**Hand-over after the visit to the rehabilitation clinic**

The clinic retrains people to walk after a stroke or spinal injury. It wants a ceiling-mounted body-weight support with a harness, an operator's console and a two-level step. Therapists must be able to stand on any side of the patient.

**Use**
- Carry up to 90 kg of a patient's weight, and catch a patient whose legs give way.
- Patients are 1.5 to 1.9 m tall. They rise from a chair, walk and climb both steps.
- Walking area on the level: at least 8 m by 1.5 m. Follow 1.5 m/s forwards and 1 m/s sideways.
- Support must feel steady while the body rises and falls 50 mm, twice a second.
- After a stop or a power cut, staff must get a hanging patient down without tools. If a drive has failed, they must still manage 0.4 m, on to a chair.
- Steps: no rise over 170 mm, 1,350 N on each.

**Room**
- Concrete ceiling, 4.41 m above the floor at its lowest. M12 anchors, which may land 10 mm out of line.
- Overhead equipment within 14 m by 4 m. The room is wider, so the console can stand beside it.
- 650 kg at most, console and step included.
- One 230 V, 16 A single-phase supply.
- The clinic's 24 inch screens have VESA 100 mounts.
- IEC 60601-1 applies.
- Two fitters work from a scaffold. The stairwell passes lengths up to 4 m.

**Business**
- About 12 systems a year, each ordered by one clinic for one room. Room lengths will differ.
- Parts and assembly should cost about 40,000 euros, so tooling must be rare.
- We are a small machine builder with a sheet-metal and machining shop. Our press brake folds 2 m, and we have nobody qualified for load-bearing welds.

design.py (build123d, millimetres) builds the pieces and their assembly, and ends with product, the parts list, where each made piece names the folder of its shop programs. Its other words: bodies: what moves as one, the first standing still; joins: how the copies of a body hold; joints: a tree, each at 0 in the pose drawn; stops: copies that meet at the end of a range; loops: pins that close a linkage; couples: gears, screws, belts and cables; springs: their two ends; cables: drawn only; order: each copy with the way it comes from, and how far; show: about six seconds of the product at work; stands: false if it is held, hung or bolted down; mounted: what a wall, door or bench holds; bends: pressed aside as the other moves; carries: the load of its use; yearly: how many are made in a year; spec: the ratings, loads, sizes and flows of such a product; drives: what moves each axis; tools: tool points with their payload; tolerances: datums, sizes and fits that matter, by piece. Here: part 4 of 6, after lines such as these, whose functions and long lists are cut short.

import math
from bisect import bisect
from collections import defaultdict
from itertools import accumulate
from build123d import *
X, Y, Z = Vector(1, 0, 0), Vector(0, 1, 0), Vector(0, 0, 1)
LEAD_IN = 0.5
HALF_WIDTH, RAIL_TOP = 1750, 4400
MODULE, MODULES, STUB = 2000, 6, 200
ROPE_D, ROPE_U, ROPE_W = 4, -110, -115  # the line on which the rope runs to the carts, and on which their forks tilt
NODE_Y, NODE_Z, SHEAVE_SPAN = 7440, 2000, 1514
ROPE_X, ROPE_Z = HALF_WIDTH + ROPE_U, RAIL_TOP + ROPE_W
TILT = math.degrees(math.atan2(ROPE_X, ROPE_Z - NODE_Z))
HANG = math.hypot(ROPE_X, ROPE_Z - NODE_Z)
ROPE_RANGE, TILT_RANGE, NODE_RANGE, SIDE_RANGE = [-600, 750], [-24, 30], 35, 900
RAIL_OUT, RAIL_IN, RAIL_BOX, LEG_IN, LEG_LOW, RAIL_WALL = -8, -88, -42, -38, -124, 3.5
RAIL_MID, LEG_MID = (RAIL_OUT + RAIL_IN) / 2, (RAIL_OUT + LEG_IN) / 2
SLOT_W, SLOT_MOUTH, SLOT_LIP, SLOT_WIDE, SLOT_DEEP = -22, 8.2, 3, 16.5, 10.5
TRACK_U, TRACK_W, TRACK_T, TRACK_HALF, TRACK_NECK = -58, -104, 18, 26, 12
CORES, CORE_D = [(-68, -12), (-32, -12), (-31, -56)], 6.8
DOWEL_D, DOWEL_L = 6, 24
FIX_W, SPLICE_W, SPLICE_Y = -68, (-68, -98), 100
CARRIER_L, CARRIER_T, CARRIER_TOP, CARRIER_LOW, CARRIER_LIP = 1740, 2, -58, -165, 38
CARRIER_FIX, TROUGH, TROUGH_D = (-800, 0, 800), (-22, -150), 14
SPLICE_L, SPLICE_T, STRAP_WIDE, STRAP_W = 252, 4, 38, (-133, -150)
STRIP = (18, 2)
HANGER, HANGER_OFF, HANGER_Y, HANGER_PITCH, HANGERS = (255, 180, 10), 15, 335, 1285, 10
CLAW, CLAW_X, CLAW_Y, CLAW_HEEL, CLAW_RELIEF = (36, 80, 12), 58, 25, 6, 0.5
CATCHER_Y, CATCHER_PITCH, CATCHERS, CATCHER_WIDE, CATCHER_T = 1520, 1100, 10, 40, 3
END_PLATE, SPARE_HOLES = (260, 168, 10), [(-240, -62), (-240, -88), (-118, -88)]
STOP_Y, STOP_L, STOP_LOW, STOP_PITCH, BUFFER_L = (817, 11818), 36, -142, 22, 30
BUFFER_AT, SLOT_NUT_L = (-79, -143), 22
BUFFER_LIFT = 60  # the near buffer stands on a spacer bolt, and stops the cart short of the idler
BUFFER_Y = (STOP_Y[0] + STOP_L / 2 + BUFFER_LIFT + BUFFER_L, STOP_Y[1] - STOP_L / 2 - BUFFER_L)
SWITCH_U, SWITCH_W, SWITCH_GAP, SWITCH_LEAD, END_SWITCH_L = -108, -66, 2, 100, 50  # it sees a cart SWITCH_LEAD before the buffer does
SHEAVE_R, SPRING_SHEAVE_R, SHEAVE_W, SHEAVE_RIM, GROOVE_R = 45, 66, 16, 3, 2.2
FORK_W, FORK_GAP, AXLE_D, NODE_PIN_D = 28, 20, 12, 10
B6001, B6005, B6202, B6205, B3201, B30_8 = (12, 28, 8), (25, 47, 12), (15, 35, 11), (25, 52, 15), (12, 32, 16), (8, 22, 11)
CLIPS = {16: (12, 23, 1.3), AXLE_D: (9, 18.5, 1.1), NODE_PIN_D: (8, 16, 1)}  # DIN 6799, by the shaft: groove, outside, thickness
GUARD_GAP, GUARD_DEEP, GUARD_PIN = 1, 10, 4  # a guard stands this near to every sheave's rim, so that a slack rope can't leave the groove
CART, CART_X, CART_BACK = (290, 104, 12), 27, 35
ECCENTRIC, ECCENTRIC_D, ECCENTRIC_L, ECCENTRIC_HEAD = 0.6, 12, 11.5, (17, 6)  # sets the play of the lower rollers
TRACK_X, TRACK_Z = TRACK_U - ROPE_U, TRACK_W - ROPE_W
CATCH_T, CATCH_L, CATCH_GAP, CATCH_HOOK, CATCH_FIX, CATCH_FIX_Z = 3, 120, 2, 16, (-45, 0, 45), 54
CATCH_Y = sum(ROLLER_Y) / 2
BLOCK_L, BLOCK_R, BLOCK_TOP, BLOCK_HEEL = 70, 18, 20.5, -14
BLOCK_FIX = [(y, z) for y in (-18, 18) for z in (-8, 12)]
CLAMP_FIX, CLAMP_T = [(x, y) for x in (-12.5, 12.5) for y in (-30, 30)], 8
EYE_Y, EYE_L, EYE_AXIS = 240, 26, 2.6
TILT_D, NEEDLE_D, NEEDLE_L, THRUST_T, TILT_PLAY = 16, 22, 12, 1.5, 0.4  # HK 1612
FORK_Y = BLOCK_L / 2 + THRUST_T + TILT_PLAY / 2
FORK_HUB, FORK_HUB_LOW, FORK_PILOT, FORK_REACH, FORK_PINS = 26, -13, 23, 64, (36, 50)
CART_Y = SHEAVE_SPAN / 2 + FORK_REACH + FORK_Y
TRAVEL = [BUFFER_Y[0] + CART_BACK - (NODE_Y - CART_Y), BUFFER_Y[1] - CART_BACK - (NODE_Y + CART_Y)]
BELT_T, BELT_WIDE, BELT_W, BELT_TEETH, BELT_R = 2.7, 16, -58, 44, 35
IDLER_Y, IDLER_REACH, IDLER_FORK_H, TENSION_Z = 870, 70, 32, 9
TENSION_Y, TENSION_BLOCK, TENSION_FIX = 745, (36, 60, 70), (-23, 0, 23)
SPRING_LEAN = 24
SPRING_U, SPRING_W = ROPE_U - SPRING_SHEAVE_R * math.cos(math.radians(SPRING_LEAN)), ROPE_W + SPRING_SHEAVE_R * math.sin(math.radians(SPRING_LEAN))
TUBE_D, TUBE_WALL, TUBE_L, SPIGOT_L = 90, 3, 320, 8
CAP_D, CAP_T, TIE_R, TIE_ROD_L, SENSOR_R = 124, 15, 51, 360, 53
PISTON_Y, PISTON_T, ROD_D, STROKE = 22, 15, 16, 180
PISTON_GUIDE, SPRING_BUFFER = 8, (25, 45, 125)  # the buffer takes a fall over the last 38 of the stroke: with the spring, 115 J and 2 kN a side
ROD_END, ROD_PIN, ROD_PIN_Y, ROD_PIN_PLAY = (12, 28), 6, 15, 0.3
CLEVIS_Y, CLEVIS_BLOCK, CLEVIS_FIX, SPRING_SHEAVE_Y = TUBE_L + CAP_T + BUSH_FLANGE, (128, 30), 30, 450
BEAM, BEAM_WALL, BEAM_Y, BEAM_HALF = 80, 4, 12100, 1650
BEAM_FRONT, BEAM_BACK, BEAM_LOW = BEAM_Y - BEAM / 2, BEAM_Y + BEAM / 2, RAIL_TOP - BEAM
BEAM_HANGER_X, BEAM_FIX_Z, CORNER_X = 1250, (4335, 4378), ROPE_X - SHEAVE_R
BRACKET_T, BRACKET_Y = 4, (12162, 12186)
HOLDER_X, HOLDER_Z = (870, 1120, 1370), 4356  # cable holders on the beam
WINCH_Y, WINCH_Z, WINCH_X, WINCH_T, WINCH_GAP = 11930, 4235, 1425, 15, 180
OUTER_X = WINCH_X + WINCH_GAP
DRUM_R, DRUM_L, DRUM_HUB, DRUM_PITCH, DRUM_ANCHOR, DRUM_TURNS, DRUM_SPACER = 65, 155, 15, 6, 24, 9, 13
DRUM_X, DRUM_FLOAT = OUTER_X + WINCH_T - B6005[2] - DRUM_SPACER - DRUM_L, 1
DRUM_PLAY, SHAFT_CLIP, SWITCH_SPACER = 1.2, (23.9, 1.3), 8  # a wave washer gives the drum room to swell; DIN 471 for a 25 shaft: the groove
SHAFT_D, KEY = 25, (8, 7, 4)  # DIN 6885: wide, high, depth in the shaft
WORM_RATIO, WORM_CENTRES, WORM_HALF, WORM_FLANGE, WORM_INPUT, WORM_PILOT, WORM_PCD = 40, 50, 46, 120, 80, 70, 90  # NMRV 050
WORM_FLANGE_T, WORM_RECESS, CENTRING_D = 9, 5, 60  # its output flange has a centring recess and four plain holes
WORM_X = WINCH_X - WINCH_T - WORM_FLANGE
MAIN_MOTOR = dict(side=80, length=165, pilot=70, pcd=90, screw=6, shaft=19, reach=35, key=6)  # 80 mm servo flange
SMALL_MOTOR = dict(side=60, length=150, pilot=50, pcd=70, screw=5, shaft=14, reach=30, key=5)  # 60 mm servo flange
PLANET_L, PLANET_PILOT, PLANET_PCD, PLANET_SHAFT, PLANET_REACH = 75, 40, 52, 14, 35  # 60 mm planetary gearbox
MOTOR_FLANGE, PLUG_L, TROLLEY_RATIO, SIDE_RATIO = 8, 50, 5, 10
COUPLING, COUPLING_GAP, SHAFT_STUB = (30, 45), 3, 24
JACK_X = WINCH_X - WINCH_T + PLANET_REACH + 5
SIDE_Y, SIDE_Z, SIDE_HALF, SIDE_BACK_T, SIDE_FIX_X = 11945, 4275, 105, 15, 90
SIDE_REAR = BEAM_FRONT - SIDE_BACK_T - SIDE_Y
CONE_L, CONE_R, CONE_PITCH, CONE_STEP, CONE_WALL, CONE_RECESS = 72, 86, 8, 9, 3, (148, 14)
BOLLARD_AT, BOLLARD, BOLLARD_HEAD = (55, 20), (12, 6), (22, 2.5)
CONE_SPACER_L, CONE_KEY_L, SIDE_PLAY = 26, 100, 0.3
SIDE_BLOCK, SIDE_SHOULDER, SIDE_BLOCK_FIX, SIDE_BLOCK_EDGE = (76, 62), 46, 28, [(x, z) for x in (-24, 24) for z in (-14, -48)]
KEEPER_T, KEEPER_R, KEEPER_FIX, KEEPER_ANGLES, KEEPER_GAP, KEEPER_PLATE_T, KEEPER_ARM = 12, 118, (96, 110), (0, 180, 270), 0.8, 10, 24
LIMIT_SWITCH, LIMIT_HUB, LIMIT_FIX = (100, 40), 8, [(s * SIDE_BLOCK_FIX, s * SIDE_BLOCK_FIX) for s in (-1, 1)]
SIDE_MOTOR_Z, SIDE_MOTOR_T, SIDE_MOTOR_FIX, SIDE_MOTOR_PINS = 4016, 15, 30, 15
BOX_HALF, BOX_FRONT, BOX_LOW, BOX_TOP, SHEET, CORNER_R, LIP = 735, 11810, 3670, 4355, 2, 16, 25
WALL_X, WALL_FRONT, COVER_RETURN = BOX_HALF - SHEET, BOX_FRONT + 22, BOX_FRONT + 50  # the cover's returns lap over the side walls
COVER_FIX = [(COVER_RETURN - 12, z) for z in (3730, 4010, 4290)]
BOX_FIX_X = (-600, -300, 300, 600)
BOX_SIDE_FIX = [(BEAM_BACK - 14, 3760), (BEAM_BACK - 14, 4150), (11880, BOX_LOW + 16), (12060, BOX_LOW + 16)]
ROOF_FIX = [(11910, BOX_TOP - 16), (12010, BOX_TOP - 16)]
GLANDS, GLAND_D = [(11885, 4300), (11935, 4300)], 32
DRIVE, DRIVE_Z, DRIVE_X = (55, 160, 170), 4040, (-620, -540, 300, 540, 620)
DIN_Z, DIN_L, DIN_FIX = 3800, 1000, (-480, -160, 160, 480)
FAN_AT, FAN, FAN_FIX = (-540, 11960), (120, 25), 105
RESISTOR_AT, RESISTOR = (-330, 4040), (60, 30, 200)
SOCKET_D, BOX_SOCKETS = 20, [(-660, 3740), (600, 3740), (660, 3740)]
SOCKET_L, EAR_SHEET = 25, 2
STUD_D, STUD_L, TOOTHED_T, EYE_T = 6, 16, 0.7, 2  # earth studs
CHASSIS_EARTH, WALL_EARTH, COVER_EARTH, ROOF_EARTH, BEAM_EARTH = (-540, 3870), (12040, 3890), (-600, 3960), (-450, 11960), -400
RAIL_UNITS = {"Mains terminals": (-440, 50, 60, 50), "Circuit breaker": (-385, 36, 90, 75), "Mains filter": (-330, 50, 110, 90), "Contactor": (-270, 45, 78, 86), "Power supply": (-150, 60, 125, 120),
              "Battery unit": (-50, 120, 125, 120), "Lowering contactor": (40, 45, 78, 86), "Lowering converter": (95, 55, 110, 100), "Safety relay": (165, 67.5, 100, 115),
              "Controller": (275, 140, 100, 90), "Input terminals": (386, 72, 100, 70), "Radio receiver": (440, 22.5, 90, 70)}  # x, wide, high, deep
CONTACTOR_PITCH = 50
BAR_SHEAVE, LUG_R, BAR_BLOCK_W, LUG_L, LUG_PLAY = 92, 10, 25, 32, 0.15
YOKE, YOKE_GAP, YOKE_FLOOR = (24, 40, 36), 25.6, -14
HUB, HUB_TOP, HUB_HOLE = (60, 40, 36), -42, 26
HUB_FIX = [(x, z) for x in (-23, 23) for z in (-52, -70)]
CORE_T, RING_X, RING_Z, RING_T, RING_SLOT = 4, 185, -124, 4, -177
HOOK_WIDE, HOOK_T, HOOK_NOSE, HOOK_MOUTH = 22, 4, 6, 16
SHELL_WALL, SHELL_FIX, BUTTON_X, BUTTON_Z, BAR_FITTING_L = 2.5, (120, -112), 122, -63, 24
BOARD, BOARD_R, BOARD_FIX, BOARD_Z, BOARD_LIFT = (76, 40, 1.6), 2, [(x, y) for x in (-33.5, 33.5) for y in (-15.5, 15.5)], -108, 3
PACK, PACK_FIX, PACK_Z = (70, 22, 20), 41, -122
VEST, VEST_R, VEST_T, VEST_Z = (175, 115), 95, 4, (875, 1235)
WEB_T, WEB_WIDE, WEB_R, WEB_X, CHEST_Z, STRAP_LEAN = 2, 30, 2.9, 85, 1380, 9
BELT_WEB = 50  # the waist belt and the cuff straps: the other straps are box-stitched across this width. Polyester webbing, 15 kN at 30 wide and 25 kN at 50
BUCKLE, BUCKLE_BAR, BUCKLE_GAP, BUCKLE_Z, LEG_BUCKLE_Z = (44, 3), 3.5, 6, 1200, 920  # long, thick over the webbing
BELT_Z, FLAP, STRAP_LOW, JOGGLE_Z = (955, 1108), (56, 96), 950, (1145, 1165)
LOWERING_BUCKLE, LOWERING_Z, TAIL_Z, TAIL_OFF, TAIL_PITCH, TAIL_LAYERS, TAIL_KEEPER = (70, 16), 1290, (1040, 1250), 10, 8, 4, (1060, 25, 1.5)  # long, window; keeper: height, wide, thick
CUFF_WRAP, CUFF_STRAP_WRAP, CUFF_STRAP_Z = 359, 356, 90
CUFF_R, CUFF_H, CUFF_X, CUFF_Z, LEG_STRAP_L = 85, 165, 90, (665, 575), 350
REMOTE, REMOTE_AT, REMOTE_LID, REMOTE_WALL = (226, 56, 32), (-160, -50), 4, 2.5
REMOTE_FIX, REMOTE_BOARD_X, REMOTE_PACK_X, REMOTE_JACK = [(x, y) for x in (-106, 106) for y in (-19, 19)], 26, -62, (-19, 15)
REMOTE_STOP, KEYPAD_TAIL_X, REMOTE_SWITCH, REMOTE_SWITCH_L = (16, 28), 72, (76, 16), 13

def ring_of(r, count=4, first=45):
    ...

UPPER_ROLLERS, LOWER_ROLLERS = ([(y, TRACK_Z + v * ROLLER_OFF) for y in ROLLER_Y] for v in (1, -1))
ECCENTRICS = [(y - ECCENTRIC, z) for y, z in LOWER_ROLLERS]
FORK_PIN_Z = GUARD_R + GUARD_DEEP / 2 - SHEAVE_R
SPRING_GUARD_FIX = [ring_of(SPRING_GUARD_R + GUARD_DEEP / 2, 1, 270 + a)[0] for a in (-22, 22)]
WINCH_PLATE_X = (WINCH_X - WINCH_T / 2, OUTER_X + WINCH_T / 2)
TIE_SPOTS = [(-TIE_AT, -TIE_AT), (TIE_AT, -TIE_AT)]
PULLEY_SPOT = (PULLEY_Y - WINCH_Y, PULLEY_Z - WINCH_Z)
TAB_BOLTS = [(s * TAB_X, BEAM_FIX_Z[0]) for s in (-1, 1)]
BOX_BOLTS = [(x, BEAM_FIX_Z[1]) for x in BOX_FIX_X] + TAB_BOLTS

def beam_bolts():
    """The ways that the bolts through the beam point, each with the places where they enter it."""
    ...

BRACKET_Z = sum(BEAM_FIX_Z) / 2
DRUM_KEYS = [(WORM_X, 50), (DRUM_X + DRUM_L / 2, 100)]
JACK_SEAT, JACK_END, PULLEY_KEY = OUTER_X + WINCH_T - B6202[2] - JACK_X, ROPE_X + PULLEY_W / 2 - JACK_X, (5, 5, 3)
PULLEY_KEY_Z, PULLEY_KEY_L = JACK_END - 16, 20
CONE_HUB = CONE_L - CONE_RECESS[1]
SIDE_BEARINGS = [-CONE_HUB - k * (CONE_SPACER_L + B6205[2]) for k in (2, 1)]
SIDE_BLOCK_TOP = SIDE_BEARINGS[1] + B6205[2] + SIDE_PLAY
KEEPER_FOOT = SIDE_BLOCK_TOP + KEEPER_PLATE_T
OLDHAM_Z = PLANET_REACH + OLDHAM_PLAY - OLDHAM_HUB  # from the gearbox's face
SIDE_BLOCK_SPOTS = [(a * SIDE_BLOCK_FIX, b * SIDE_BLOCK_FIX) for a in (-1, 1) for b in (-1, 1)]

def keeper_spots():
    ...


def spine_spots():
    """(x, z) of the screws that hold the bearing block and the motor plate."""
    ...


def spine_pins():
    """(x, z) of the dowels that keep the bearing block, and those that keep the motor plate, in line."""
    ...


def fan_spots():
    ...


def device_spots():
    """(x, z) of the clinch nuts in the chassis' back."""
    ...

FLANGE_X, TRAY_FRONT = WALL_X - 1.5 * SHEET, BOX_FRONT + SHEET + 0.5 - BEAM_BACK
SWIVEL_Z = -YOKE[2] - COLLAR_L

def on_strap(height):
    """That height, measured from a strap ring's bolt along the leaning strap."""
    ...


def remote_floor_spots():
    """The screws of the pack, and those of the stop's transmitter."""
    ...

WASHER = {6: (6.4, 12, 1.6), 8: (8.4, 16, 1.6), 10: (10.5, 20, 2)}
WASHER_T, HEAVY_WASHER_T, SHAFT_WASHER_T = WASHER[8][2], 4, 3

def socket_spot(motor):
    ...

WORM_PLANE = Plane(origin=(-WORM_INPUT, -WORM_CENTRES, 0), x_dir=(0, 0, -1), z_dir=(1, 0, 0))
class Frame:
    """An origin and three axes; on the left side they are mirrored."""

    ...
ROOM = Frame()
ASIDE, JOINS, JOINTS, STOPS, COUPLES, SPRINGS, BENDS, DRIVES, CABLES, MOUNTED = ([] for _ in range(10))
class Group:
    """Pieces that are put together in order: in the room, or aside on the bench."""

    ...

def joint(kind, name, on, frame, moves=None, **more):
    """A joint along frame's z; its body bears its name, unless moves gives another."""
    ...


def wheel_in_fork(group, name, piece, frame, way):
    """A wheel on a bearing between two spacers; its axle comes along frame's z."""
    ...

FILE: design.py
def pinned(group, pin, d, grip, frame):
    clip = frame.at(0, 0, -grip / 2 - 0.125 - CLIPS[d][2])
    shaft = group.put(pin, frame)
    JOINS.append([group.step([group.copy(f"Clip {CLIPS[d][0]}", clip)], -clip.x, 20), shaft, "snap"])


def servo(group, size, frame, body):
    """A motor on the flange at frame, with its screws and plug."""
    motor = {"Main": MAIN_MOTOR, "Small": SMALL_MOTOR}[size]
    parts = group.step([group.copy(f"{size} motor", frame), group.copy(f"{size} motor rotor", frame, body)], -frame.z, 60)
    group.put(f"Cap screw M{motor['screw']}x20, thread lock", *[frame.at(x, y, -MOTOR_FLANGE, z=-Z) for x, y in ring_of(motor["pcd"] / 2)], travel=25)
    plug = frame.at(*socket_spot(motor), z=X)
    group.put("Motor plug", plug)
    return parts, plug.at(0, 0, PLUG_L)


def geared_servo(group, frame, ratio, output, screws_at, coupling, coupling_at):
    """A planetary gearbox on a plate at frame, its coupling and its motor."""
    name, rotor = f"Planetary {ratio} to 1", f"{output} rotor"
    _, sun, carrier = group.step([group.copy(f"{name} {part}", frame, body) for part, body in (("case", None), ("sun", rotor), ("carrier", output))], -frame.z, 60)
    group.put("Cap screw M5x25, thread lock", *[frame.at(x, y, screws_at) for x, y in ring_of(PLANET_PCD / 2)], travel=30)
    motor, plug = servo(group, "Small", frame.at(0, 0, -PLANET_L), rotor)
    coupling = group.put(coupling, frame.at(0, 0, coupling_at), body=output)
    JOINS.append([coupling, carrier, "clamp"])
    joint("hinge", rotor, "frame", frame)
    COUPLES.append({"follows": rotor, "drive": output, "ratio": ratio, "between": [sun, carrier], "unit": True})
    return motor, plug, coupling


def along(body, r, *corners):
    """A cable's way from corner to corner, with bends of radius r."""
    stops = [(corners[0], corners[1] - corners[0])]
    for a, p, b in zip(corners, corners[1:], corners[2:]):
        u, v = (p - a).normalized(), (b - p).normalized()
        lead = min(r * math.tan(math.radians(u.get_angle(v)) / 2), (p - a).length / 2.2, (b - p).length / 2.2)
        stops += [(p - u * lead, u), (p + v * lead, v)]
    return [(body, p, v) for p, v in [*stops, (corners[-1], corners[-1] - corners[-2])]]


def wrap(body, frame, r, start, end, pitch=0, shrink=0):
    """A cable's way about frame's z between two angles; it rises by pitch, and r falls by shrink, in a turn."""
    count, stops = math.ceil(abs(end - start) / 45), []
    for k in range(count + 1):
        turns, out = (end - start) * k / count / 360, X.rotate(Axis.Z, start + (end - start) * k / count)
        ahead = Z.cross(out) * (2 * math.pi * (r - shrink * turns)) + Z * pitch - out * shrink
        stops.append((body, frame.point(*(out * (r - shrink * turns) + Z * (pitch * turns))), frame.way(ahead) * math.copysign(1, end - start)))
    return stops


def backward(stops):
    return [(body, p, -v) for body, p, v in stops[::-1]]


def cable(d, finish, stops):
    CABLES.append({"d": d, "finish": finish, "through": [[body, list(p), list(v.normalized())] for body, p, v in stops]})


def lead(d, finish, frame, *corners, body="frame"):
    cable(d, finish, along(body, 4 * d, *[c if isinstance(c, Vector) else frame.point(*c) for c in corners]))


SIDES = {"right": 1, "left": -1}
HALF = {side: Frame(x=X * s) for side, s in SIDES.items()}
RAIL = {side: half.at(HALF_WIDTH, 0, RAIL_TOP) for side, half in HALF.items()}
NODE = ROOM.at(0, NODE_Y, NODE_Z)
UP_ROPE = Vector(math.sin(math.radians(TILT)), 0, math.cos(math.radians(TILT)))
LEAN = Vector(math.cos(math.radians(SPRING_LEAN)), 0, -math.sin(math.radians(SPRING_LEAN)))
HANGER_SPOTS = [HANGER_Y + k * HANGER_PITCH for k in range(HANGERS)]
CATCHER_SPOTS = [CATCHER_Y + k * CATCHER_PITCH for k in range(CATCHERS)]
SWITCH_SPOTS = [y + s * SWITCH_LEAD for y, s in zip(BUFFER_Y, (1, -1))]
MODULE_SPOTS = [(k + 0.5) * MODULE for k in range(MODULES)]
site = Group("site", ROOM)


def on_site(frame):
    """Goes on with the work in the room, in other axes."""
    group = Group("site", frame)
    group.steps = site.steps
    return group


def hang_rail(side):
    rail, work = RAIL[side], on_site(RAIL[side])
    inner = [*CATCHER_SPOTS, *SWITCH_SPOTS, *[TENSION_Y + y for y in TENSION_FIX], *BRACKET_Y]
    under = [y + s * STOP_PITCH / 2 for y in STOP_Y for s in (-1, 1)]
    for k, (piece, mid, length) in enumerate([*[("Rail", y, MODULE) for y in MODULE_SPOTS], ("Rail stub", MODULES * MODULE + STUB / 2, STUB)]):
        module, within = Group(f"{side} module {k + 1}", rail), lambda spots: [y for y in spots if abs(y - mid) < length / 2]
        section = module.put(piece, rail.at(0, mid, 0))
        for nut in [rail.at(RAIL_IN, y, SLOT_W, z=-X, x=Z) for y in sorted(within(inner))] + [rail.at(LEG_MID, y, LEG_LOW, z=-Z) for y in within(under)]:
            module.put("Slot nut", nut, way=Y, travel=mid + length / 2 - nut.origin.Y + SLOT_NUT_L)
        if piece == "Rail":
            JOINS.append([module.put(f"Dowel {DOWEL_D}x{DOWEL_L}", rail.at(TRACK_U, mid + (length - DOWEL_L) / 2, TRACK_W, z=Y)), section, "press"])
            JOINS.append([module.put("Wear strip", rail.at(TRACK_U - (TRACK_T + STRIP[1]) / 2, mid, TRACK_W), way=-X), section, "glue"])
        work.take(module, path=[Y * DOWEL_L, Z * -200])
        for y in within(HANGER_SPOTS):
            for s in (1, -1):
                work.put("Rail claw", rail.at(RAIL_MID + s * CLAW_X, y, 0, x=X * s), way=X * s)
            work.screws("Button screw M8x20", Z, *[(RAIL_MID + a * CLAW_X, y + b * CLAW_Y, -CLAW[2]) for a in (-1, 1) for b in (-1, 1)])
    joints = [y + MODULE / 2 for y in MODULE_SPOTS]
    work.put("Splice plate", *[rail.at(RAIL_OUT, y, 0) for y in joints], way=X)
    work.put("Filler plate", rail.at(RAIL_OUT + SPLICE_T / 2, 0, 0), way=X, even="X")
    work.screws("Button screw M6x10", -X, *[(RAIL_OUT + SPLICE_T, y, w) for y in (SPLICE_Y, *[y + s * SPLICE_Y for y in joints for s in (-1, 1)]) for w in SPLICE_W])


def build_cart(side, end):
    """The near or far cart, with its rollers and its tilting sheave."""
    name, ahead = f"{side} {end}", {"near": 1, "far": -1}[end]
    cart = Frame(RAIL[side].point(ROPE_U, NODE_Y - ahead * CART_Y, ROPE_W), RAIL[side].x, Y * ahead)
    body, fork_body, fork = f"{name} cart", f"{name} fork", cart.at(0, FORK_Y, 0, z=UP_ROPE, x=Y)
    group, pivot, head = Group(body, cart, body), Group(f"{name} pivot", cart, body), Group(fork_body, fork, fork_body)
    plate, block_copy, face = group.put("Cart plate", cart.at(CART_X + CART[2] / 2, 0, 0), even="X"), pivot.put("Pivot block", cart), CART_X + CART[2]
    for s in (1, -1):
        JOINS.append([pivot.rings("Needle bearing", Y * s, (0, s * (BLOCK_L / 2 - NEEDLE_L - LEAD_IN), 0)), block_copy, "press"])
    group.take(pivot, -X)
    group.screws("Sunk screw M6x25, thread lock", -X, *[(face, y, z) for y, z in BLOCK_FIX])
    group.put("Cart catch", cart.at(0, CATCH_Y, 0), way=X)
    group.screws("Button screw M6x12, thread lock", -X, *[(face + CATCH_T, CATCH_Y + y, CATCH_FIX_Z) for y in CATCH_FIX])
    group.put("Eccentric bush", *[cart.at(CART_X, y, z, z=X, x=Y) for y, z in ECCENTRICS], way=-X, travel=25)
    group.rings("Roller spacer", X, *[(face, y, z) for y, z in UPPER_ROLLERS + LOWER_ROLLERS])
    for k, (y, z) in enumerate(UPPER_ROLLERS + LOWER_ROLLERS):
        axle, wheel = cart.at(TRACK_X, y, z, z=X), f"{name} roller {k + 1}"
        roller = Group(wheel, axle, body)
        tyre = roller.put("Cart roller", axle, body=wheel)
        roller.bearing("30/8", axle.at(0, 0, -B30_8[2] / 2), body, wheel, tyre)
        JOINS.append([roller.put("Circlip 22", axle.at(0, 0, B30_8[2] / 2), travel=15, body=wheel), tyre, "snap"])
        group.take(roller, X, 40)
        joint("hinge", wheel, body, axle)
    for screw, spots in (("Cap screw M8x30, thread lock", UPPER_ROLLERS), ("Cap screw M8x50", LOWER_ROLLERS)):
        group.screws(screw, -X, *[(TRACK_X + B30_8[2] / 2, y, z) for y, z in spots])
    for piece, t in (("Washer M8", 0), ("Lock nut M8", WASHER_T)):
        group.rings(piece, -X, *[(CART_X - ECCENTRIC_HEAD[1] - t, y, z) for y, z in LOWER_ROLLERS])
    group.put("Cable eye", cart.at(CART_X, EYE_Y, TRACK_Z, z=-X, x=Z), even="X")
    group.screws("Button screw M5x12, thread lock", X, (CART_X - EYE_T, EYE_Y, TRACK_Z))
    group.put("Belt clamp", cart.at(0, 0, BLOCK_TOP))
    group.screws("Cap screw M5x16, thread lock", -Z, *[(x, y, BLOCK_TOP + CLAMP_T) for x, y in CLAMP_FIX])
    prongs, pin = head.put("Cart fork", fork), head.put("Tilt pin", cart.at(z=Y), way=-X, travel=40)
    sheave_at = fork.at(FORK_REACH, 0, -SHEAVE_R, z=Y, x=X)
    wheel_in_fork(head, f"{name} sheave", "Sheave", sheave_at, X)
    head.put("Fork guard", sheave_at.at(z=-Z), way=Z, even="Z")
    JOINS.extend([part, prongs, "press"] for part in (pin, *head.rings(f"Dowel {GUARD_PIN}x{FORK_W}", Y, *[(x, -FORK_W / 2, FORK_PIN_Z) for x in FORK_PINS], travel=FORK_W + 5)))
    head.put("Thrust washer", cart.at(0, BLOCK_L / 2, 0, z=Y), way=-X, travel=BLOCK_L + 20, body=body)
    group.take(head, Y, BLOCK_L + 20)
    group.rings("Thrust washer", -Y, (0, -BLOCK_L / 2, 0))
    JOINS.append([group.put(f"Clip {CLIPS[TILT_D][0]}", cart.at(0, -FORK_Y - 0.025, 0, z=-Y), way=-X, travel=30, body=fork_body), pin, "snap"])
    on_site(ROOM).take(group, -Y, cart.origin.Y + CART[0])
    joint("slide", f"{side} travel" if end == "near" else f"{name} travel", "frame", Frame(cart.origin).at(z=Y), body, range=TRAVEL)
    joint("hinge", f"{name} tilt", body, Frame(cart.origin).at(z=Y), fork_body, range=sorted(SIDES[side] * a for a in TILT_RANGE), holds_by="load")
    return cart, sheave_at, plate


def fit_stops(side):
    """Buffers and end switches; returns the buffers and the switches' tails."""
    rail, work, found = RAIL[side], on_site(RAIL[side]), []
    for y, ahead, spot in zip(STOP_Y, (1, -1), SWITCH_SPOTS):
        stop, switch = Group(f"{side} stop at {y}", Frame(rail.point(0, y, 0), rail.x, Y * ahead)), Group(f"{side} switch at {y}", rail.at(0, spot, 0))
        switch.put("Switch bracket", switch.frame)
        face = switch.frame.at(ROPE_U + CART_X - SWITCH_GAP, 0, SWITCH_W, z=X)
        switch.put("End switch", face, way=-X)
        for s in (1, -1):
            switch.rings("Thin nut M8x1", X * s, (SWITCH_U + s * CATCHER_T / 2, 0, SWITCH_W), travel=35)
        work.take(switch, -X)
        work.screws("Button screw M6x10", X, (RAIL_IN - CATCHER_T, spot, SLOT_W))
        stop.put("End stop", stop.frame)
        if ahead > 0:
            stop.rings("Spacer bolt", Y, (BUFFER_AT[0], STOP_L / 2, BUFFER_AT[1]))
        found.append((stop.rings("Buffer", Y, (BUFFER_AT[0], STOP_L / 2 + BUFFER_LIFT * (ahead > 0), BUFFER_AT[1])), face.point(0, 0, -END_SWITCH_L)))
        work.take(stop, -Z)
        work.screws("Button screw M6x25", Z, *[(LEG_MID, y + s * STOP_PITCH / 2, STOP_LOW) for s in (-1, 1)])
    return found


def close_rail(side):
    rail, work = RAIL[side], on_site(RAIL[side])
    joints = [y + MODULE / 2 for y in MODULE_SPOTS]
    carriers = work.put("Carrier", *[rail.at(0, y, 0) for y in MODULE_SPOTS], way=X)
    for s in (-1, 1):
        bushes = work.rings("Carrier grommet", Y * s, *[(TROUGH[0], y + s * (CARRIER_L - CARRIER_T) / 2, TROUGH[1]) for y in MODULE_SPOTS])
        JOINS.extend([bush, carrier, "snap"] for bush, carrier in zip(bushes, carriers))
    work.screws("Button screw M6x10", -X, *[(RAIL_OUT + CARRIER_T, y + fix, FIX_W) for y in MODULE_SPOTS for fix in CARRIER_FIX])
    work.put("Joint strap", *[rail.at(RAIL_OUT + SPLICE_T, y, 0) for y in joints], way=X)
    work.screws("Button screw M4x8", -X, *[(RAIL_OUT + SPLICE_T + CARRIER_T, y, w) for y in joints for w in STRAP_W])
    work.put("Rope catcher", *[rail.at(0, y, 0) for y in CATCHER_SPOTS], way=-X)
    work.screws("Button screw M6x10", X, *[(RAIL_IN - CATCHER_T, y, SLOT_W) for y in CATCHER_SPOTS])


def fit_idler(side):
    rail = RAIL[side]
    group, fork = Group(f"{side} tensioner", rail), Group(f"{side} idler fork", rail)
    base = rail.at(ROPE_U, IDLER_Y - IDLER_REACH, BELT_W, x=Y)
    fork.put("Idler fork", base)
    wheel_in_fork(fork, f"{side} idler", "Belt idler", base.at(IDLER_REACH, 0, 0, z=Y, x=X), Y)
    group.put("Tension block", rail.at(0, TENSION_Y, 0))
    spots = lambda y: [(ROPE_U, y, BELT_W + s * TENSION_Z) for s in (-1, 1)]
    group.screws("Hex screw M6x100", Y, *spots(TENSION_Y - TENSION_BLOCK[1] / 2))
    group.rings("Nut M6", Y, *spots(TENSION_Y + TENSION_BLOCK[1] / 2), travel=50)
    group.take(fork, Y, 30)
    work = on_site(rail)
    work.take(group, -X)
    work.screws("Cap screw M6x45", X, *[(RAIL_IN - TENSION_BLOCK[0], TENSION_Y + y, SLOT_W) for y in TENSION_FIX])
    return rail.at(ROPE_U, IDLER_Y, BELT_W, z=X)


def fit_spring(side):
    """The end plate with the series spring, its sheave and its force sensor."""
    rail, body, back = RAIL[side], f"{side} spring", -END_PLATE[2]
    unit = rail.at(SPRING_U, 0, SPRING_W)
    lean, up = unit.at(x=LEAN, z=LEAN.cross(Y)), lambda y: unit.at(0, y, 0, z=Y)
    group, plunger, guide = Group(f"{side} spring unit", unit), Group(f"{side} plunger", lean, body), Group(f"{side} spring cap", unit)
    group.put("End plate", rail.at(0, back / 2, 0, z=-Y), even="Z")
    group.put("Tube spigot", up(0))
    group.washered("Washer M8", WASHER_T, "Cap screw M8x20", Y, (0, back, 0))
    group.put("Spring tube", up(0))
    sensor = lean.at(SENSOR_R, 0, 0, z=Y, x=X)
    group.unit([("Potentiometer", sensor, None), ("Potentiometer rod", sensor.at(0, 0, CLEVIS_Y), body)], Y)
    group.put("Cap screw M5x16, thread lock", sensor.at(0, 0, back, z=-Z))
    plunger.put("Spring piston", up(PISTON_Y))
    rod = plunger.put("Spring rod", lean.at(0, PISTON_Y + PISTON_T, 0, z=Y, x=Z))
    plunger.washered("Washer M10", WASHER[10][2], "Cap screw M10x35, thread lock", Y, (0, PISTON_Y, 0))
    buffer = plunger.put("Spring buffer", up(PISTON_Y + PISTON_T + PISTON_GUIDE), travel=TUBE_L + 30)
    spring = plunger.put("Series spring", up(PISTON_Y + PISTON_T), travel=TUBE_L + 30, body="frame")
    cap = guide.put("Spring cap", up(TUBE_L), even="X")
    bush, eye = guide.put("Flanged bush", up(TUBE_L + CAP_T)), guide.put("Guide bush", lean.at(-SENSOR_R, TUBE_L + CAP_T, 0, z=Y))
    plunger.take(guide, Y, 80)
    head = plunger.put("Clevis block", lean.at(0, CLEVIS_Y, 0), way=Y, even="Z")
    pin = plunger.put(f"Dowel {ROD_PIN}x{FORK_GAP}", lean.at(0, CLEVIS_Y + ROD_PIN_Y, -FORK_GAP / 2), travel=30)
    plunger.put("Guide rod", lean.at(-SENSOR_R, CLEVIS_Y, 0, z=Y), way=-Y, travel=30)
    plunger.screws("Cap screw M5x40, thread lock", -Y, (-SENSOR_R, CLEVIS_Y + CLEVIS_BLOCK[1], 0))
    JOINS.extend([[buffer, rod, "press"], [bush, cap, "press"], [eye, cap, "press"], [pin, head, "press"]])
    BENDS.append([buffer, cap])
    group.take(plunger, Y, TUBE_L + 70)
    ties = lambda y: [(a, y, b) for a, b in ring_of(TIE_R)]
    group.put("Tie rod", *[unit.at(*p, z=-Y) for p in ties(back - 7.5)], travel=TIE_ROD_L + 10)
    group.rings("Lock nut M6", Y, *ties(TUBE_L + CAP_T))
    group.rings("Lock nut M6", -Y, *ties(back))
    group.frame, group.body = lean, body
    group.put("Ball coupling", sensor.at(0, 0, CLEVIS_Y + CLEVIS_BLOCK[1]))
    for s in (1, -1):
        group.put("Clevis cheek", lean.at(0, CLEVIS_Y, s * (FORK_W + FORK_GAP) / 4), way=Y, even="Z")
        group.screws("Button screw M6x12, thread lock", Z * -s, *[(x, CLEVIS_Y + CLEVIS_BLOCK[1] / 2, s * FORK_W / 2) for x in (-CLEVIS_FIX, CLEVIS_FIX)])
    sheave_at = lean.at(0, SPRING_SHEAVE_Y, 0)
    group.put("Spring guard", sheave_at, way=Y, travel=100, even="Z")
    group.screws("Button screw M4x35", -Z, *[(x, SPRING_SHEAVE_Y + y, FORK_W / 2) for x, y in SPRING_GUARD_FIX])
    group.rings("Lock nut M4", -Z, *[(x, SPRING_SHEAVE_Y + y, -FORK_W / 2) for x, y in SPRING_GUARD_FIX])
    wheel_in_fork(group, f"{side} spring sheave", "Spring sheave", sheave_at, Y)
    work = on_site(rail)
    work.take(group, path=[Y * -20, X * -300])
    work.screws("Button screw M8x25", Y, *[(u, back, w) for u, w in CORES])
    joint("slide", body, "frame", up(CLEVIS_Y), range=[0, STROKE])
    STOPS.extend([{"joint": body, "at": 0, "between": [head, bush]}, {"joint": body, "at": STROKE, "between": [rod, cap]}])
    SPRINGS.append({"copy": spring, "from": [body, list(up(PISTON_Y + PISTON_T).origin)], "to": ["frame", list(up(TUBE_L - SPIGOT_L).origin)]})
    return sheave_at, sensor


def hang_beam():
    work, beam = on_site(ROOM), Group("cross beam", ROOM)
    middle = ROOM.at(0, BEAM_Y, BEAM_LOW + BEAM / 2)
    tube = beam.put("Cross beam", middle)
    top, earth = earth_lug(beam, ROOM.at(BEAM_EARTH, BEAM_Y, BEAM_LOW, z=-Z, x=Y))
    beam.put("Button screw M6x10", top, travel=15)
    for way, spots in beam_bolts():
        JOINS.extend([bush, tube, "glue"] for bush in beam.put("Beam sleeve", *[middle.at(*(p + way * (BEAM - BEAM_WALL)), z=-way) for p in spots], travel=BEAM + 10))
    for side, half in HALF.items():
        centre, name = half.at(CORNER_X, BEAM_Y, ROPE_Z), f"{side} corner sheave"
        corner, wheel = Group(f"{side} corner", centre), Group(name, centre)
        corner.put("Corner post", centre)
        wheel.bearing("6001", centre.at(0, 0, B6001[2] / 2, z=-Z), "frame", name, wheel.put("Sheave", centre.at(z=-Z), body=name))
        corner.take(wheel, -Z, 30)
        corner.washered("Wide washer M6", WASHER_T, "Button screw M6x12, thread lock", Z, (0, 0, -B6001[2] / 2))
        beam.put("Corner guard", ROOM.at(SIDES[side] * CORNER_X, BEAM_Y, BEAM_LOW, x=X if side == "right" else Y), way=-Z)
        beam.take(corner, -Z)
        beam.washered("Washer M8", WASHER_T, "Cap screw M8x100", -Z, tuple(half.point(CORNER_X, BEAM_Y, RAIL_TOP)))
        joint("hinge", name, "frame", centre)
    JOINS.extend([holder, tube, "glue"] for holder in beam.rings("Cable holder", Y, *[(s * x, BEAM_BACK, HOLDER_Z) for s in (-1, 1) for x in HOLDER_X]))
    work.take(beam, -Z)
    work.washered("Washer M8", WASHER_T, "Cap screw M8x90", Z, *[(s * BEAM_HANGER_X + a * CLAW_X, BEAM_Y + b * CLAW_Y, BEAM_LOW) for s in (-1, 1) for a in (-1, 1) for b in (-1, 1)])
    return earth


def fit_winch(side):
    """The main winch and the trolley drive between their two plates; returns the frames of drum and pulley, both plugs and the limit switch's outlet."""
    half, drum_body, worm_body, pulley_body = HALF[side], f"{side} drum", f"{side} worm", f"{side} pulley"
    axis = half.at(0, WINCH_Y, WINCH_Z, z=X)  # z is the distance from the room's middle
    jack, inside, outside = axis.at(*PULLEY_SPOT, 0), WINCH_X - WINCH_T, OUTER_X + WINCH_T
    group, shaft_group, cheek = Group(f"{side} winch", axis), Group(f"{side} drum shaft", axis, drum_body), Group(f"{side} bearing plate", axis)
    group.put("Gearbox plate", axis.at(0, 0, WINCH_PLATE_X[0]), even="Z")
    group.put("Tie bar", *[axis.at(x, y, WINCH_X + WINCH_GAP / 2) for x, y in TIE_SPOTS])
    group.washered("Heavy washer M8", HEAVY_WASHER_T, "Cap screw M8x30, thread lock", Z, *[(x, y, inside) for x, y in TIE_SPOTS])
    roller = axis.at(*TIE_SPOTS[0], WINCH_X + 0.5)
    group.put("Pressure roller", roller, travel=WINCH_GAP + 20, body=f"{side} pressure roller")
    centre = axis.at(0, 0, WORM_X)
    worm = centre.at(*WORM_PLANE.origin, z=X, x=-Z)
    group.put("Centring ring", axis.at(0, 0, inside), way=-Z)
    _, wheel, screw = group.step([group.copy(f"{side.title()} worm gearbox", centre, even="Z"), group.copy("Worm wheel", centre, drum_body), group.copy("Worm", worm, worm_body)], -axis.z, 60)
    group.screws("Cap screw M10x40", -Z, *[(x, y, WINCH_X) for x, y in ring_of(WORM_PCD / 2)])
    for piece, t in (("Washer M10", 0), ("Lock nut M10", WASHER[10][2])):
        for x, y in ring_of(WORM_PCD / 2):
            group.put(piece, axis.at(x, y, inside - WORM_FLANGE_T - t, z=-Z), path=[list(axis.way(v)) for v in (Z * -20, (2 * x, 2 * y, 0))])
    main, main_plug = servo(group, "Main", worm, worm_body)
    small, small_plug, coupling = geared_servo(group, jack.at(0, 0, inside, x=-X), TROLLEY_RATIO, pulley_body, WINCH_T, "Coupling", WINCH_T + COUPLING_GAP)
    drum_shaft = shaft_group.put("Drum shaft", centre)
    for x, length in DRUM_KEYS:
        shaft_group.put(f"Key 8x7x{length}", axis.at(SHAFT_D / 2 - KEY[2], 0, x), way=X)
    group.take(shaft_group, Z, 250)
    turning = Group(group.name, axis, drum_body)
    turning.steps = group.steps
    turning.washered("Shaft washer", SHAFT_WASHER_T, "Cap screw M8x20, thread lock", Z, (0, 0, WORM_X - WORM_HALF))
    drum = ROOM.at(min(SIDES[side] * DRUM_X, SIDES[side] * (DRUM_X + DRUM_L)), WINCH_Y, WINCH_Z, z=X)
    turning.put("Main drum", drum, way=Z, travel=WINCH_GAP + 20)
    turning.rings("Drum spacer", Z, (0, 0, DRUM_X + DRUM_L), travel=40)
    turning.rings("Wave washer 25", Z, (0, 0, outside - B6005[2] - DRUM_PLAY), travel=80)
    JOINS.append([coupling, group.put("Pulley shaft", jack.at(0, 0, JACK_X), body=pulley_body), "clamp"])
    plate = cheek.put(f"{side.title()} bearing plate", axis.at(0, 0, WINCH_PLATE_X[1]), even="Z")
    cheek.bearing("6202", jack.at(0, 0, outside - B6202[2]), pulley_body, "frame", plate)
    group.take(cheek, Z, 60)
    group.washered("Heavy washer M8", HEAVY_WASHER_T, "Cap screw M8x30, thread lock", -Z, *[(x, y, outside) for x, y in TIE_SPOTS])
    group.bearing("6005", axis.at(0, 0, outside - B6005[2]), drum_body, "frame")
    JOINS.append([turning.put("Circlip 25", axis.at(0, 0, outside)), drum_shaft, "snap"])
    limit = ROOM.at(SIDES[side] * (outside + SWITCH_SPACER), WINCH_Y, WINCH_Z, z=X * -SIDES[side], x=Z * SIDES[side])
    group.put("Switch spacer", *[limit.at(x, y, SWITCH_SPACER, z=-Z) for x, y in LIMIT_FIX], travel=20)
    JOINS.append([group.unit([("Limit switch", limit, None), ("Limit switch hub", limit, drum_body)], Z, 80)[1], drum_shaft, "clamp"])
    group.put("Cap screw M5x60, thread lock", *[limit.at(x, y, -LIMIT_SWITCH[1], z=-Z) for x, y in LIMIT_FIX], travel=65)
    turning.frame, turning.body = jack, pulley_body
    turning.put("Key 5x5x20", jack.at(B6202[0] / 2 - PULLEY_KEY[2], 0, JACK_X + PULLEY_KEY_Z), way=X, travel=20)
    turning.put("Belt pulley", jack.at(0, 0, outside))
    turning.washered("Wide washer M6", WASHER_T, "Button screw M6x12, thread lock", -Z, (0, 0, JACK_X + JACK_END))
    work = on_site(half)
    work.take(group, path=[Y * -12, Z * -300])
    work.put("Beam bracket", half.at(HALF_WIDTH + RAIL_IN, BEAM_BACK, BRACKET_Z), way=Y, even="Z")
    work.screws("Button screw M6x12, thread lock", X, *[(HALF_WIDTH + RAIL_IN - BRACKET_T, y, RAIL_TOP + SLOT_W) for y in BRACKET_Y])
    work.screws("Cap screw M8x100", -Y, *[(WINCH_PLATE_X[1], BEAM_BACK + BRACKET_T, z) for z in BEAM_FIX_Z])
    work.washered("Washer M8", WASHER_T, "Cap screw M8x100", -Y, *[(WINCH_PLATE_X[0], BEAM_BACK, z) for z in BEAM_FIX_Z])
    joint("hinge", drum_body, "frame", Frame(centre.origin).at(z=X))
    joint("hinge", worm_body, "frame", worm)
    joint("hinge", f"{side} pressure roller", "frame", roller)
    joint("hinge", pulley_body, "frame", jack.at(0, 0, ROPE_X))
    COUPLES.extend([{"follows": drum_body, "drive": f"{side} rope", "ratio": 2 * math.degrees(1 / DRUM_R), "cable": True},
                    {"follows": worm_body, "drive": drum_body, "ratio": WORM_RATIO, "between": [screw, wheel], "unit": True},
                    {"follows": pulley_body, "drive": f"{side} travel", "ratio": SIDES[side] * math.degrees(1 / BELT_R), "cable": True},
                    {"follows": f"{side} far travel", "drive": f"{side} travel", "ratio": 1, "cable": True},
                    {"follows": f"{side} far tilt", "drive": f"{side} near tilt", "ratio": 1, "cable": True}])
    # Trolley: 1.27 N m x 5 x 0.95 on the pulley. Rope: 2.4 N m x 40 x 0.42 on the drum, in two falls; its peak is the gearbox's 78 N m. Speeds at 3000 rpm: the bar rises at 320 mm/s.
    DRIVES.extend([{"joint": f"{side} travel", "by": small, "rated": 170, "peak": 500, "speed": 2200, "brake": True},
                   {"joint": f"{side} rope", "by": main, "rated": 1240, "peak": 2400, "speed": 255, "brake": True, "with": "side winch"}])
    return drum, jack.at(0, 0, ROPE_X), main_plug, small_plug, limit.point(0, LIMIT_SWITCH[0] - SIDE_BLOCK[0] / 2, -LIMIT_SWITCH[1] / 2)

def fit_side_winch():
    """The cones overhang their bearings, so that both rope anchors lie open; returns their frames, the motor's plug and the limit switch's outlet."""
    centre, body, foot = ROOM.at(0, SIDE_Y, SIDE_Z), "side winch", SIDE_BLOCK_TOP - SIDE_BLOCK[1]
    group, drive, rotor = Group("side winch unit", centre), Group("side drive", centre), Group("cone shaft", centre, body)
    keyed = centre.at(x=Y)  # with the key toward the beam, both ropes lie on the same radius
    cones = {"left": keyed.at(0, 0, -CONE_L), "right": keyed.at(0, 0, CONE_L, z=-Z)}
    cone_shaft = rotor.put("Cone shaft", keyed)
    for z in SIDE_BEARINGS:
        rotor.bearing("6205", centre.at(0, 0, z), body, "frame", travel=CONE_L - z)
        rotor.rings("Cone spacer", Z, (0, 0, z + B6205[2]), travel=CONE_L - z)
    rotor.put(f"Key 8x7x{CONE_KEY_L}", keyed.at(SHAFT_D / 2 - KEY[2], 0, 0), way=Y)
    housing = group.put("Bearing block", centre.at(0, 0, SIDE_BLOCK_TOP))
    group.take(rotor, Z, 150)
    group.put("Keeper plate", centre.at(0, 0, SIDE_BLOCK_TOP), travel=160)
    group.screws("Sunk screw M6x25, thread lock", -Z, *[(x, y, KEEPER_FOOT) for x, y in SIDE_BLOCK_SPOTS])
    for side, frame in cones.items():
        cone = Group(f"{side} cone", frame, body)
        cone.put("Spiral cone", frame)
        cone.rings("Rope bollard", -Z, (*BOLLARD_AT, CONE_RECESS[1]))
        cone.screws("Button screw M6x25, thread lock", Z, (*BOLLARD_AT, CONE_RECESS[1] - BOLLARD[1] - BOLLARD_HEAD[1]))
        group.take(cone, Z, 150)
    group.body = body
    group.washered("Shaft washer", SHAFT_WASHER_T, "Cap screw M8x20, thread lock", -Z, (0, 0, CONE_HUB))
    group.body, switch, flange = "frame", centre.at(0, 0, foot), centre.at(0, 0, SIDE_MOTOR_Z - SIDE_Z)
    for angle in KEEPER_ANGLES:
        group.put("Rope keeper", centre.at(x=X.rotate(Axis.Z, angle)), way=X.rotate(Axis.Z, angle), travel=100)
    group.screws("Cap screw M5x25, thread lock", Z, *[(x, y, SIDE_BLOCK_TOP) for x, y in keeper_spots()])
    _, hub = group.unit([("Limit switch", switch, None), ("Limit switch hub", switch, body)], -Z, 80)
    group.screws("Cap screw M5x50", Z, *[(x, y, foot - LIMIT_SWITCH[1]) for x, y in LIMIT_FIX])
    plate = drive.put("Side motor plate", flange)
    motor, plug, coupling = geared_servo(drive, flange, SIDE_RATIO, body, SIDE_MOTOR_T, "Oldham coupling", OLDHAM_Z)
    JOINS.extend([part, cone_shaft, "clamp"] for part in (hub, coupling))
    group.take(drive, -Z, 60)
    group.put("Winch spine", centre.at(0, BEAM_FRONT - SIDE_Y, 0), way=Y)
    group.screws("Cap screw M8x30", -Y, *[(x, BEAM_FRONT - SIDE_Y, z) for x, z in spine_spots()])
    for part, spots in zip((housing, plate), spine_pins()):
        JOINS.extend([pin, part, "press"] for pin in group.rings(f"Dowel {DOWEL_D}x{DOWEL_L}", Y, *[(x, SIDE_REAR - DOWEL_L / 2, z) for x, z in spots], travel=DOWEL_L + 10))
    work = on_site(ROOM)
    work.take(group, -Y)
    work.washered("Washer M8", WASHER_T, "Cap screw M8x100", -Y, *[(s * SIDE_FIX_X, BEAM_BACK, z) for s in (-1, 1) for z in BEAM_FIX_Z])
    joint("hinge", body, "frame", centre, range=[-SIDE_RANGE, SIDE_RANGE])
    # 1.27 N m x 10 x 0.95. The brake holds 13 N m at the cones, where 90 kg leave 4 N m out of balance at most.
    DRIVES.append({"joint": body, "by": motor, "rated": 12, "peak": 30, "speed": 1800, "brake": True})
    return cones, plug, switch.point(SIDE_BLOCK[0] / 2, 30, -LIMIT_SWITCH[1] / 2)


def panel_mounted(group, piece, d, frame, t, reach=60):
    """A unit in a hole of a sheet t thick, with its nut."""
    unit = group.put(piece, frame)
    group.put(f"Panel nut M{d}", frame.at(0, 0, -t, z=-Z), travel=reach)
    return unit


def earth_lug(group, frame):
    """A lug on a toothed washer; returns the frames of its top and of its mouth."""
    lug = frame.at(0, 0, TOOTHED_T)
    for piece, spot in (("Toothed lock washer M6", frame), ("Earth lug", lug)):
        group.put(piece, spot, travel=25)
    return lug.at(0, 0, EYE_T), lug.at(0, EYE_L, EYE_AXIS)


def earthed(group, sheet, frame):
    """A flush-headed stud on the sheet's inside, with its lug; returns the frame of the lug's mouth."""
    JOINS.append([group.step([group.copy("Earth stud", frame.at(0, 0, -SHEET))], -frame.z, STUD_L + 5), sheet, "press"])
    top, mouth = earth_lug(group, frame)
    group.put("Nut M6", top, travel=25)
    return mouth


def fit_enclosure():
    box, wall = ROOM.at(0, BEAM_BACK, BOX_LOW), ROOM.at(0, BEAM_BACK, 0, z=-Y)  # on the wall: x, height, depth
    group, cover, roof, work = Group("enclosure", ROOM), Group("enclosure cover", ROOM), Group("enclosure roof", ROOM), on_site(ROOM)
    chassis, inside = group.put("Enclosure chassis", box), FLANGE_X - SHEET / 2
    lugs = [earthed(group, chassis, wall.at(*CHASSIS_EARTH, 0, x=-Y))]
    group.clinch(chassis, Y, *[(x, BEAM_BACK + SHEET, z) for x, z in device_spots()])
    for s in (-1, 1):
        group.clinch(chassis, X * -s, *[(s * inside, y, z) for y, z in BOX_SIDE_FIX])
    group.frame = wall
    group.put("Servo drive", *[wall.at(x, DRIVE_Z, 0) for x in DRIVE_X])
    group.put("Braking resistor", wall.at(*RESISTOR_AT, 0))
    top_hat = group.put("Mounting rail", wall.at(0, DIN_Z, 0))
    group.screws("Button screw M4x8", -Z, *[(x, z, 1 if z == DIN_Z else EAR_SHEET) for x, z in device_spots()])
    for name, (x, *_) in RAIL_UNITS.items():
        for k in range(1 + (name == "Contactor")):
            JOINS.append([group.put(name, wall.at(x + k * CONTACTOR_PITCH, DIN_Z, 0)), top_hat, "snap"])
    group.put("Fan", ROOM.at(*FAN_AT, BOX_LOW + SHEET))
    group.put("Button screw M4x35", *[ROOM.at(x, y, BOX_LOW, z=-Z) for x, y in fan_spots()], travel=40)
    group.put("Lock nut M4", *[ROOM.at(x, y, BOX_LOW + SHEET + FAN[1]) for x, y in fan_spots()], travel=15)
    for piece, (x, z) in zip(("Mains inlet", "Signal socket", "Radio antenna"), BOX_SOCKETS):
        panel_mounted(group, piece, SOCKET_D, wall.at(x, z, -SHEET, z=-Z), SHEET)
    work.take(group, Y, 500)
    hung = BOX_BOLTS[:len(BOX_FIX_X)]
    work.washered("Washer M8", WASHER_T, "Cap screw M8x100", -Y, *[(x, BEAM_BACK + SHEET, z) for x, z in hung])
    work.rings("Lock nut M8", -Y, *[(x, BEAM_FRONT, z) for x, z in hung])
    for side, s in SIDES.items():
        end = Group(f"{side} wall", ROOM)
        sheet = end.put(f"{side.title()} wall", box)
        lugs.append(earthed(end, sheet, ROOM.at(s * (WALL_X - SHEET), *WALL_EARTH, z=X * -s, x=Z * -s)))
        end.clinch(sheet, X * -s, *[(s * (WALL_X - SHEET), y, z) for y, z in COVER_FIX])
        for y, z in GLANDS:
            panel_mounted(end, "Split gland", GLAND_D, ROOM.at(s * WALL_X, y, z, z=X * s, x=Z), SHEET)
        work.take(end, X * s, 60)
        work.screws("Button screw M4x8", X * -s, *[(s * WALL_X, y, z) for y, z in BOX_SIDE_FIX])
    work.washered("Washer M8", WASHER_T, "Cap screw M8x100", -Y, *[(x, BEAM_BACK + SHEET, z) for x, z in TAB_BOLTS])
    work.rings("Lock nut M8", -Y, *[(x, BEAM_FRONT - SHEET, z) for x, z in TAB_BOLTS])
    lid = roof.put("Enclosure roof", ROOM.at(0, BEAM_BACK, BOX_TOP))
    lugs.append(earthed(roof, lid, ROOM.at(*ROOF_EARTH, BOX_TOP - SHEET, z=-Z, x=-Y)))
    for s in (-1, 1):
        roof.clinch(lid, X * -s, *[(s * inside, y, z) for y, z in ROOF_FIX])
    work.take(roof, -Y, 260)
    for s in (-1, 1):
        work.screws("Button screw M4x8", X * -s, *[(s * WALL_X, y, z) for y, z in ROOF_FIX])
    lugs.append(earthed(cover, cover.put("Enclosure cover", box), ROOM.at(COVER_EARTH[0], BOX_FRONT + SHEET, COVER_EARTH[1], z=Y)))
    work.take(cover, -Y, 80)
    for s in (-1, 1):
        work.screws("Button screw M4x8", X * -s, *[(s * BOX_HALF, y, z) for y, z in COVER_FIX])
    return wall, lugs


def hanger(s):
    """A strap ring's bolt, with z along its strap."""
    return NODE.at(s * RING_X, 0, RING_Z, z=Z.rotate(Axis.Y, s * STRAP_LEAN), x=X.rotate(Axis.Y, s * STRAP_LEAN))


def build_bar():
    """The sling bar with its two pulley blocks; returns the frames of their sheaves and of the board."""
    node, bar, hub = Group("sling bar", NODE, "node"), Group("bar", NODE, "bar"), Group("hub", NODE, "bar")
    sheaves, outer = {}, HUB[1] / 2 + CORE_T
    node.put("Node yoke", NODE)
    for side, s in SIDES.items():
        frame = NODE.at(x=X * s).at(z=UP_ROPE, x=Y.cross(UP_ROPE))
        block_group, sheaves[side] = Group(f"{side} block", frame, f"{side} block"), frame.at(0, 0, BAR_SHEAVE, z=X)
        block_group.put("Bar block", frame)
        wheel_in_fork(block_group, f"{side} block sheave", "Sheave", sheaves[side], Z)
        node.take(block_group, (s * UP_ROPE.X, 0, UP_ROPE.Z), 60)
        joint("slide", f"{side} rope", f"{side} near fork", frame.at(0, 0, HANG, z=-Z), f"{side} block", range=ROPE_RANGE)
    pinned(node, "Node pin", NODE_PIN_D, YOKE[1], NODE.at(z=-Y))
    node.rings("Swivel collar", -Z, (0, 0, -YOKE[2]))
    hub.bearing("3201", NODE.at(0, 0, SWIVEL_Z, z=-Z), "node", "bar", hub.put("Bar hub", NODE))
    node.take(hub, -Z, 60)
    node.screws("Cap screw M12x45", Z, (0, 0, SWIVEL_Z - B3201[2]))
    node.screws("Set screw M5x6", -X, (YOKE[0] / 2, 0, 9 - YOKE[2]))
    bar.steps = node.steps
    back, front, board = Group("back core", NODE, "bar"), Group("front core", NODE, "bar"), NODE.at(0, -outer - BOARD_LIFT, BOARD_Z, z=-Y)
    for core, s in ((back, 1), (front, -1)):
        core.put("Bar core", NODE.at(0, s * (outer - CORE_T / 2), 0))
    back.put("Cell pack", NODE.at(0, HUB[1] / 2, PACK_Z, z=-Y))
    back.screws("Button screw M3x8", -Y, (-PACK_FIX, outer, PACK_Z), (PACK_FIX, outer, PACK_Z))
    front.rings("Board spacer", -Y, *[(x, -outer, BOARD_Z + y) for x, y in BOARD_FIX])
    front.put("Radio board", board)
    front.screws("Button screw M3x8", Y, *[(x, -outer - BOARD_LIFT - BOARD[2], BOARD_Z + y) for x, y in BOARD_FIX])
    rings = lambda y: [(s * RING_X, y, RING_Z) for s in (1, -1)]
    bar.take(back, Y)
    bar.screws("Button screw M6x16, thread lock", -Y, *[(x, outer, z) for x, z in HUB_FIX])
    bar.screws("Button screw M8x55, thread lock", -Y, *rings(outer))
    bar.rings("Ring spacer", -Y, *rings(HUB[1] / 2), travel=60)
    eyes = bar.put("Strap ring", *map(hanger, SIDES.values()), way=-Y)
    bar.rings("Ring spacer", -Y, *rings(-RING_T / 2), travel=60)
    bar.take(front, -Y)
    bar.screws("Button screw M6x16, thread lock", Y, *[(x, -outer, z) for x, z in HUB_FIX])
    bar.rings("Nut M8", -Y, *rings(-outer))
    for s in (1, -1):
        bar.put("Bar shell", NODE.at(x=X * -s).at(x=(1, 0, -1), z=(1, 0, 1)), way=Y * s)
        bar.screws("Button screw M4x10", Y * -s, *[(x, s * (outer + 6), SHELL_FIX[1]) for x in (-SHELL_FIX[0], SHELL_FIX[0])])
        if s > 0:
            bar.put("Bar button", NODE.at(BUTTON_X, 0, BUTTON_Z), way=-Y)
            bar.put("Charge socket", NODE.at(-BUTTON_X, 0, BUTTON_Z), way=-Y)
    site.take(node, -Z)
    joint("hinge", "node", "right block", NODE.at(z=Y), range=[-NODE_RANGE, NODE_RANGE], holds_by="load")
    joint("hinge", "swivel", "node", NODE.at(0, 0, SWIVEL_Z), "bar", holds_by="load")
    return sheaves, board, eyes


def hang_harness(eyes):
    """The hooks stand over the trunk's middle. The load goes from them through webbing alone, to the chest and waist belts and on to both thighs; the vest is their padding."""
    patient, hooks = ROOM.at(0, NODE_Y, 0), []
    work = on_site(patient)
    work.body = "bar"
    for s in SIDES.values():
        seat = hanger(s).at(0, 0, RING_SLOT - RING_Z)
        hooks.append(work.put("Snap hook", seat, path=[list(seat.z * (HOOK_NOSE + 1)), [0, 30, 0]]))
        work.put("Snap hook gate", seat, way=-Y, travel=15)  # it is part of the hook, and springs shut behind the ring
    JOINS.extend([hook, eye, "linked"] for hook, eye in zip(hooks, eyes))
    work.put("Mannequin", patient, way=-Y, travel=600)
    vest = work.put("Harness vest", patient, in_place="tied")
    flap = work.put("Vest flap", patient.at(0, VEST[1], (sum(BELT_Z) + BELT_WEB) / 2), way=Y)  # sewn on one side; the other opens by hook and loop
    belts = [work.put(piece, patient.at(0, 0, z), in_place="tied") for piece, z in zip(("Waist belt", "Vest belt"), BELT_Z)]
    sewn = [(part, vest) for part in (flap, *belts)]
    locked = [(work.put(piece, patient.at(0, VEST[1], z + wide / 2, z=Y), travel=20), part) for piece, z, wide, part in zip(("Waist buckle", "Buckle"), BELT_Z, (BELT_WEB, WEB_WIDE), belts)]
    for s, hook, height in zip(SIDES.values(), hooks, CUFF_Z):
        line, thigh, hip = hanger(s), patient.at(s * CUFF_X, 0, height, x=Y), s * (VEST[0] + WEB_T)
        anchor, release = work.put("Anchor strap", line, way=Y, travel=20), line.at(0, VEST[1], on_strap(LOWERING_Z), z=Y, x=Z)
        lowering = work.put("Lowering buckle", release, travel=20)
        strap, keeper = work.put("Shoulder strap", line, in_place="threaded"), work.put("Tail keeper", line.at(0, 0, on_strap(TAIL_KEEPER[0])), in_place="tied")
        cuff, garter = work.put("Thigh cuff", thigh, in_place="tied"), work.put("Cuff strap", thigh.at(0, 0, CUFF_STRAP_Z), in_place="tied")
        link = work.put("Leg strap", patient.at(hip, 0, BELT_Z[0] + BELT_WEB - LEG_STRAP_L, x=X * s), way=X * s, travel=20)
        sewn += [*[(web, part) for web in (strap, anchor) for part in (*belts, vest)], (keeper, anchor), (garter, cuff), (link, garter), (link, belts[0])]
        locked += [(lowering, anchor), (lowering, strap), (work.put("Cuff buckle", thigh.at(0, 0, CUFF_STRAP_Z + BELT_WEB / 2), way=Y, travel=20), garter),
                   (work.put("Buckle", line.at(0, -VEST[1], on_strap(BUCKLE_Z), z=-Y, x=Z), travel=20), strap), (work.put("Buckle", patient.at(hip, 0, LEG_BUCKLE_Z, z=X * s, x=Z), travel=20), link)]
        JOINS.append([strap, hook, "tie"])  # the webbing passes round the hook's bar, without a knot
    JOINS.extend([*pair, how] for how, pairs in (("sew", sewn), ("clamp", locked)) for pair in pairs)
    return vest


def build_remote(desk):
    frame = desk.at(*REMOTE_AT, 0, x=Y)
    remote, board, h = Group("remote", frame), frame.at(REMOTE_BOARD_X, 0, REMOTE_WALL + 9), REMOTE[2]
    case = remote.put("Remote case", frame)
    for piece, (x, z) in (("Remote socket", REMOTE_JACK), ("Remote switch", REMOTE_SWITCH)):
        hole = frame.at(x, -REMOTE[1] / 2, z, z=-Y)
        remote.put(piece, hole)
        remote.put("Thin nut M8x1", hole.at(0, 0, -REMOTE_WALL, z=-Z, x=Y), travel=15)
    panel_mounted(remote, "Remote stop", REMOTE_STOP[0], frame.at(REMOTE[0] / 2, 0, h / 2, z=X), REMOTE_WALL, REMOTE_STOP[1] + 2)
    for piece, spots in zip(("Cell pack", "Stop transmitter"), remote_floor_spots()):
        remote.put(piece, frame.at(REMOTE_PACK_X, spots[0][1], REMOTE_WALL))
        remote.screws("Sunk screw M3x8", Z, *spots)
    remote.put("Radio board", board)
    remote.put("Tapping screw 2.9x9.5", *[board.at(x, y, BOARD[2]) for x, y in BOARD_FIX])
    lid = remote.put("Remote lid", frame.at(0, 0, h))
    remote.put("Tapping screw 2.9x13", *[frame.at(x, y, h + REMOTE_LID) for x, y in REMOTE_FIX])
    JOINS.append([remote.put("Keypad", frame.at(0, 0, h + REMOTE_LID)), lid, "glue"])
    return remote, case, board
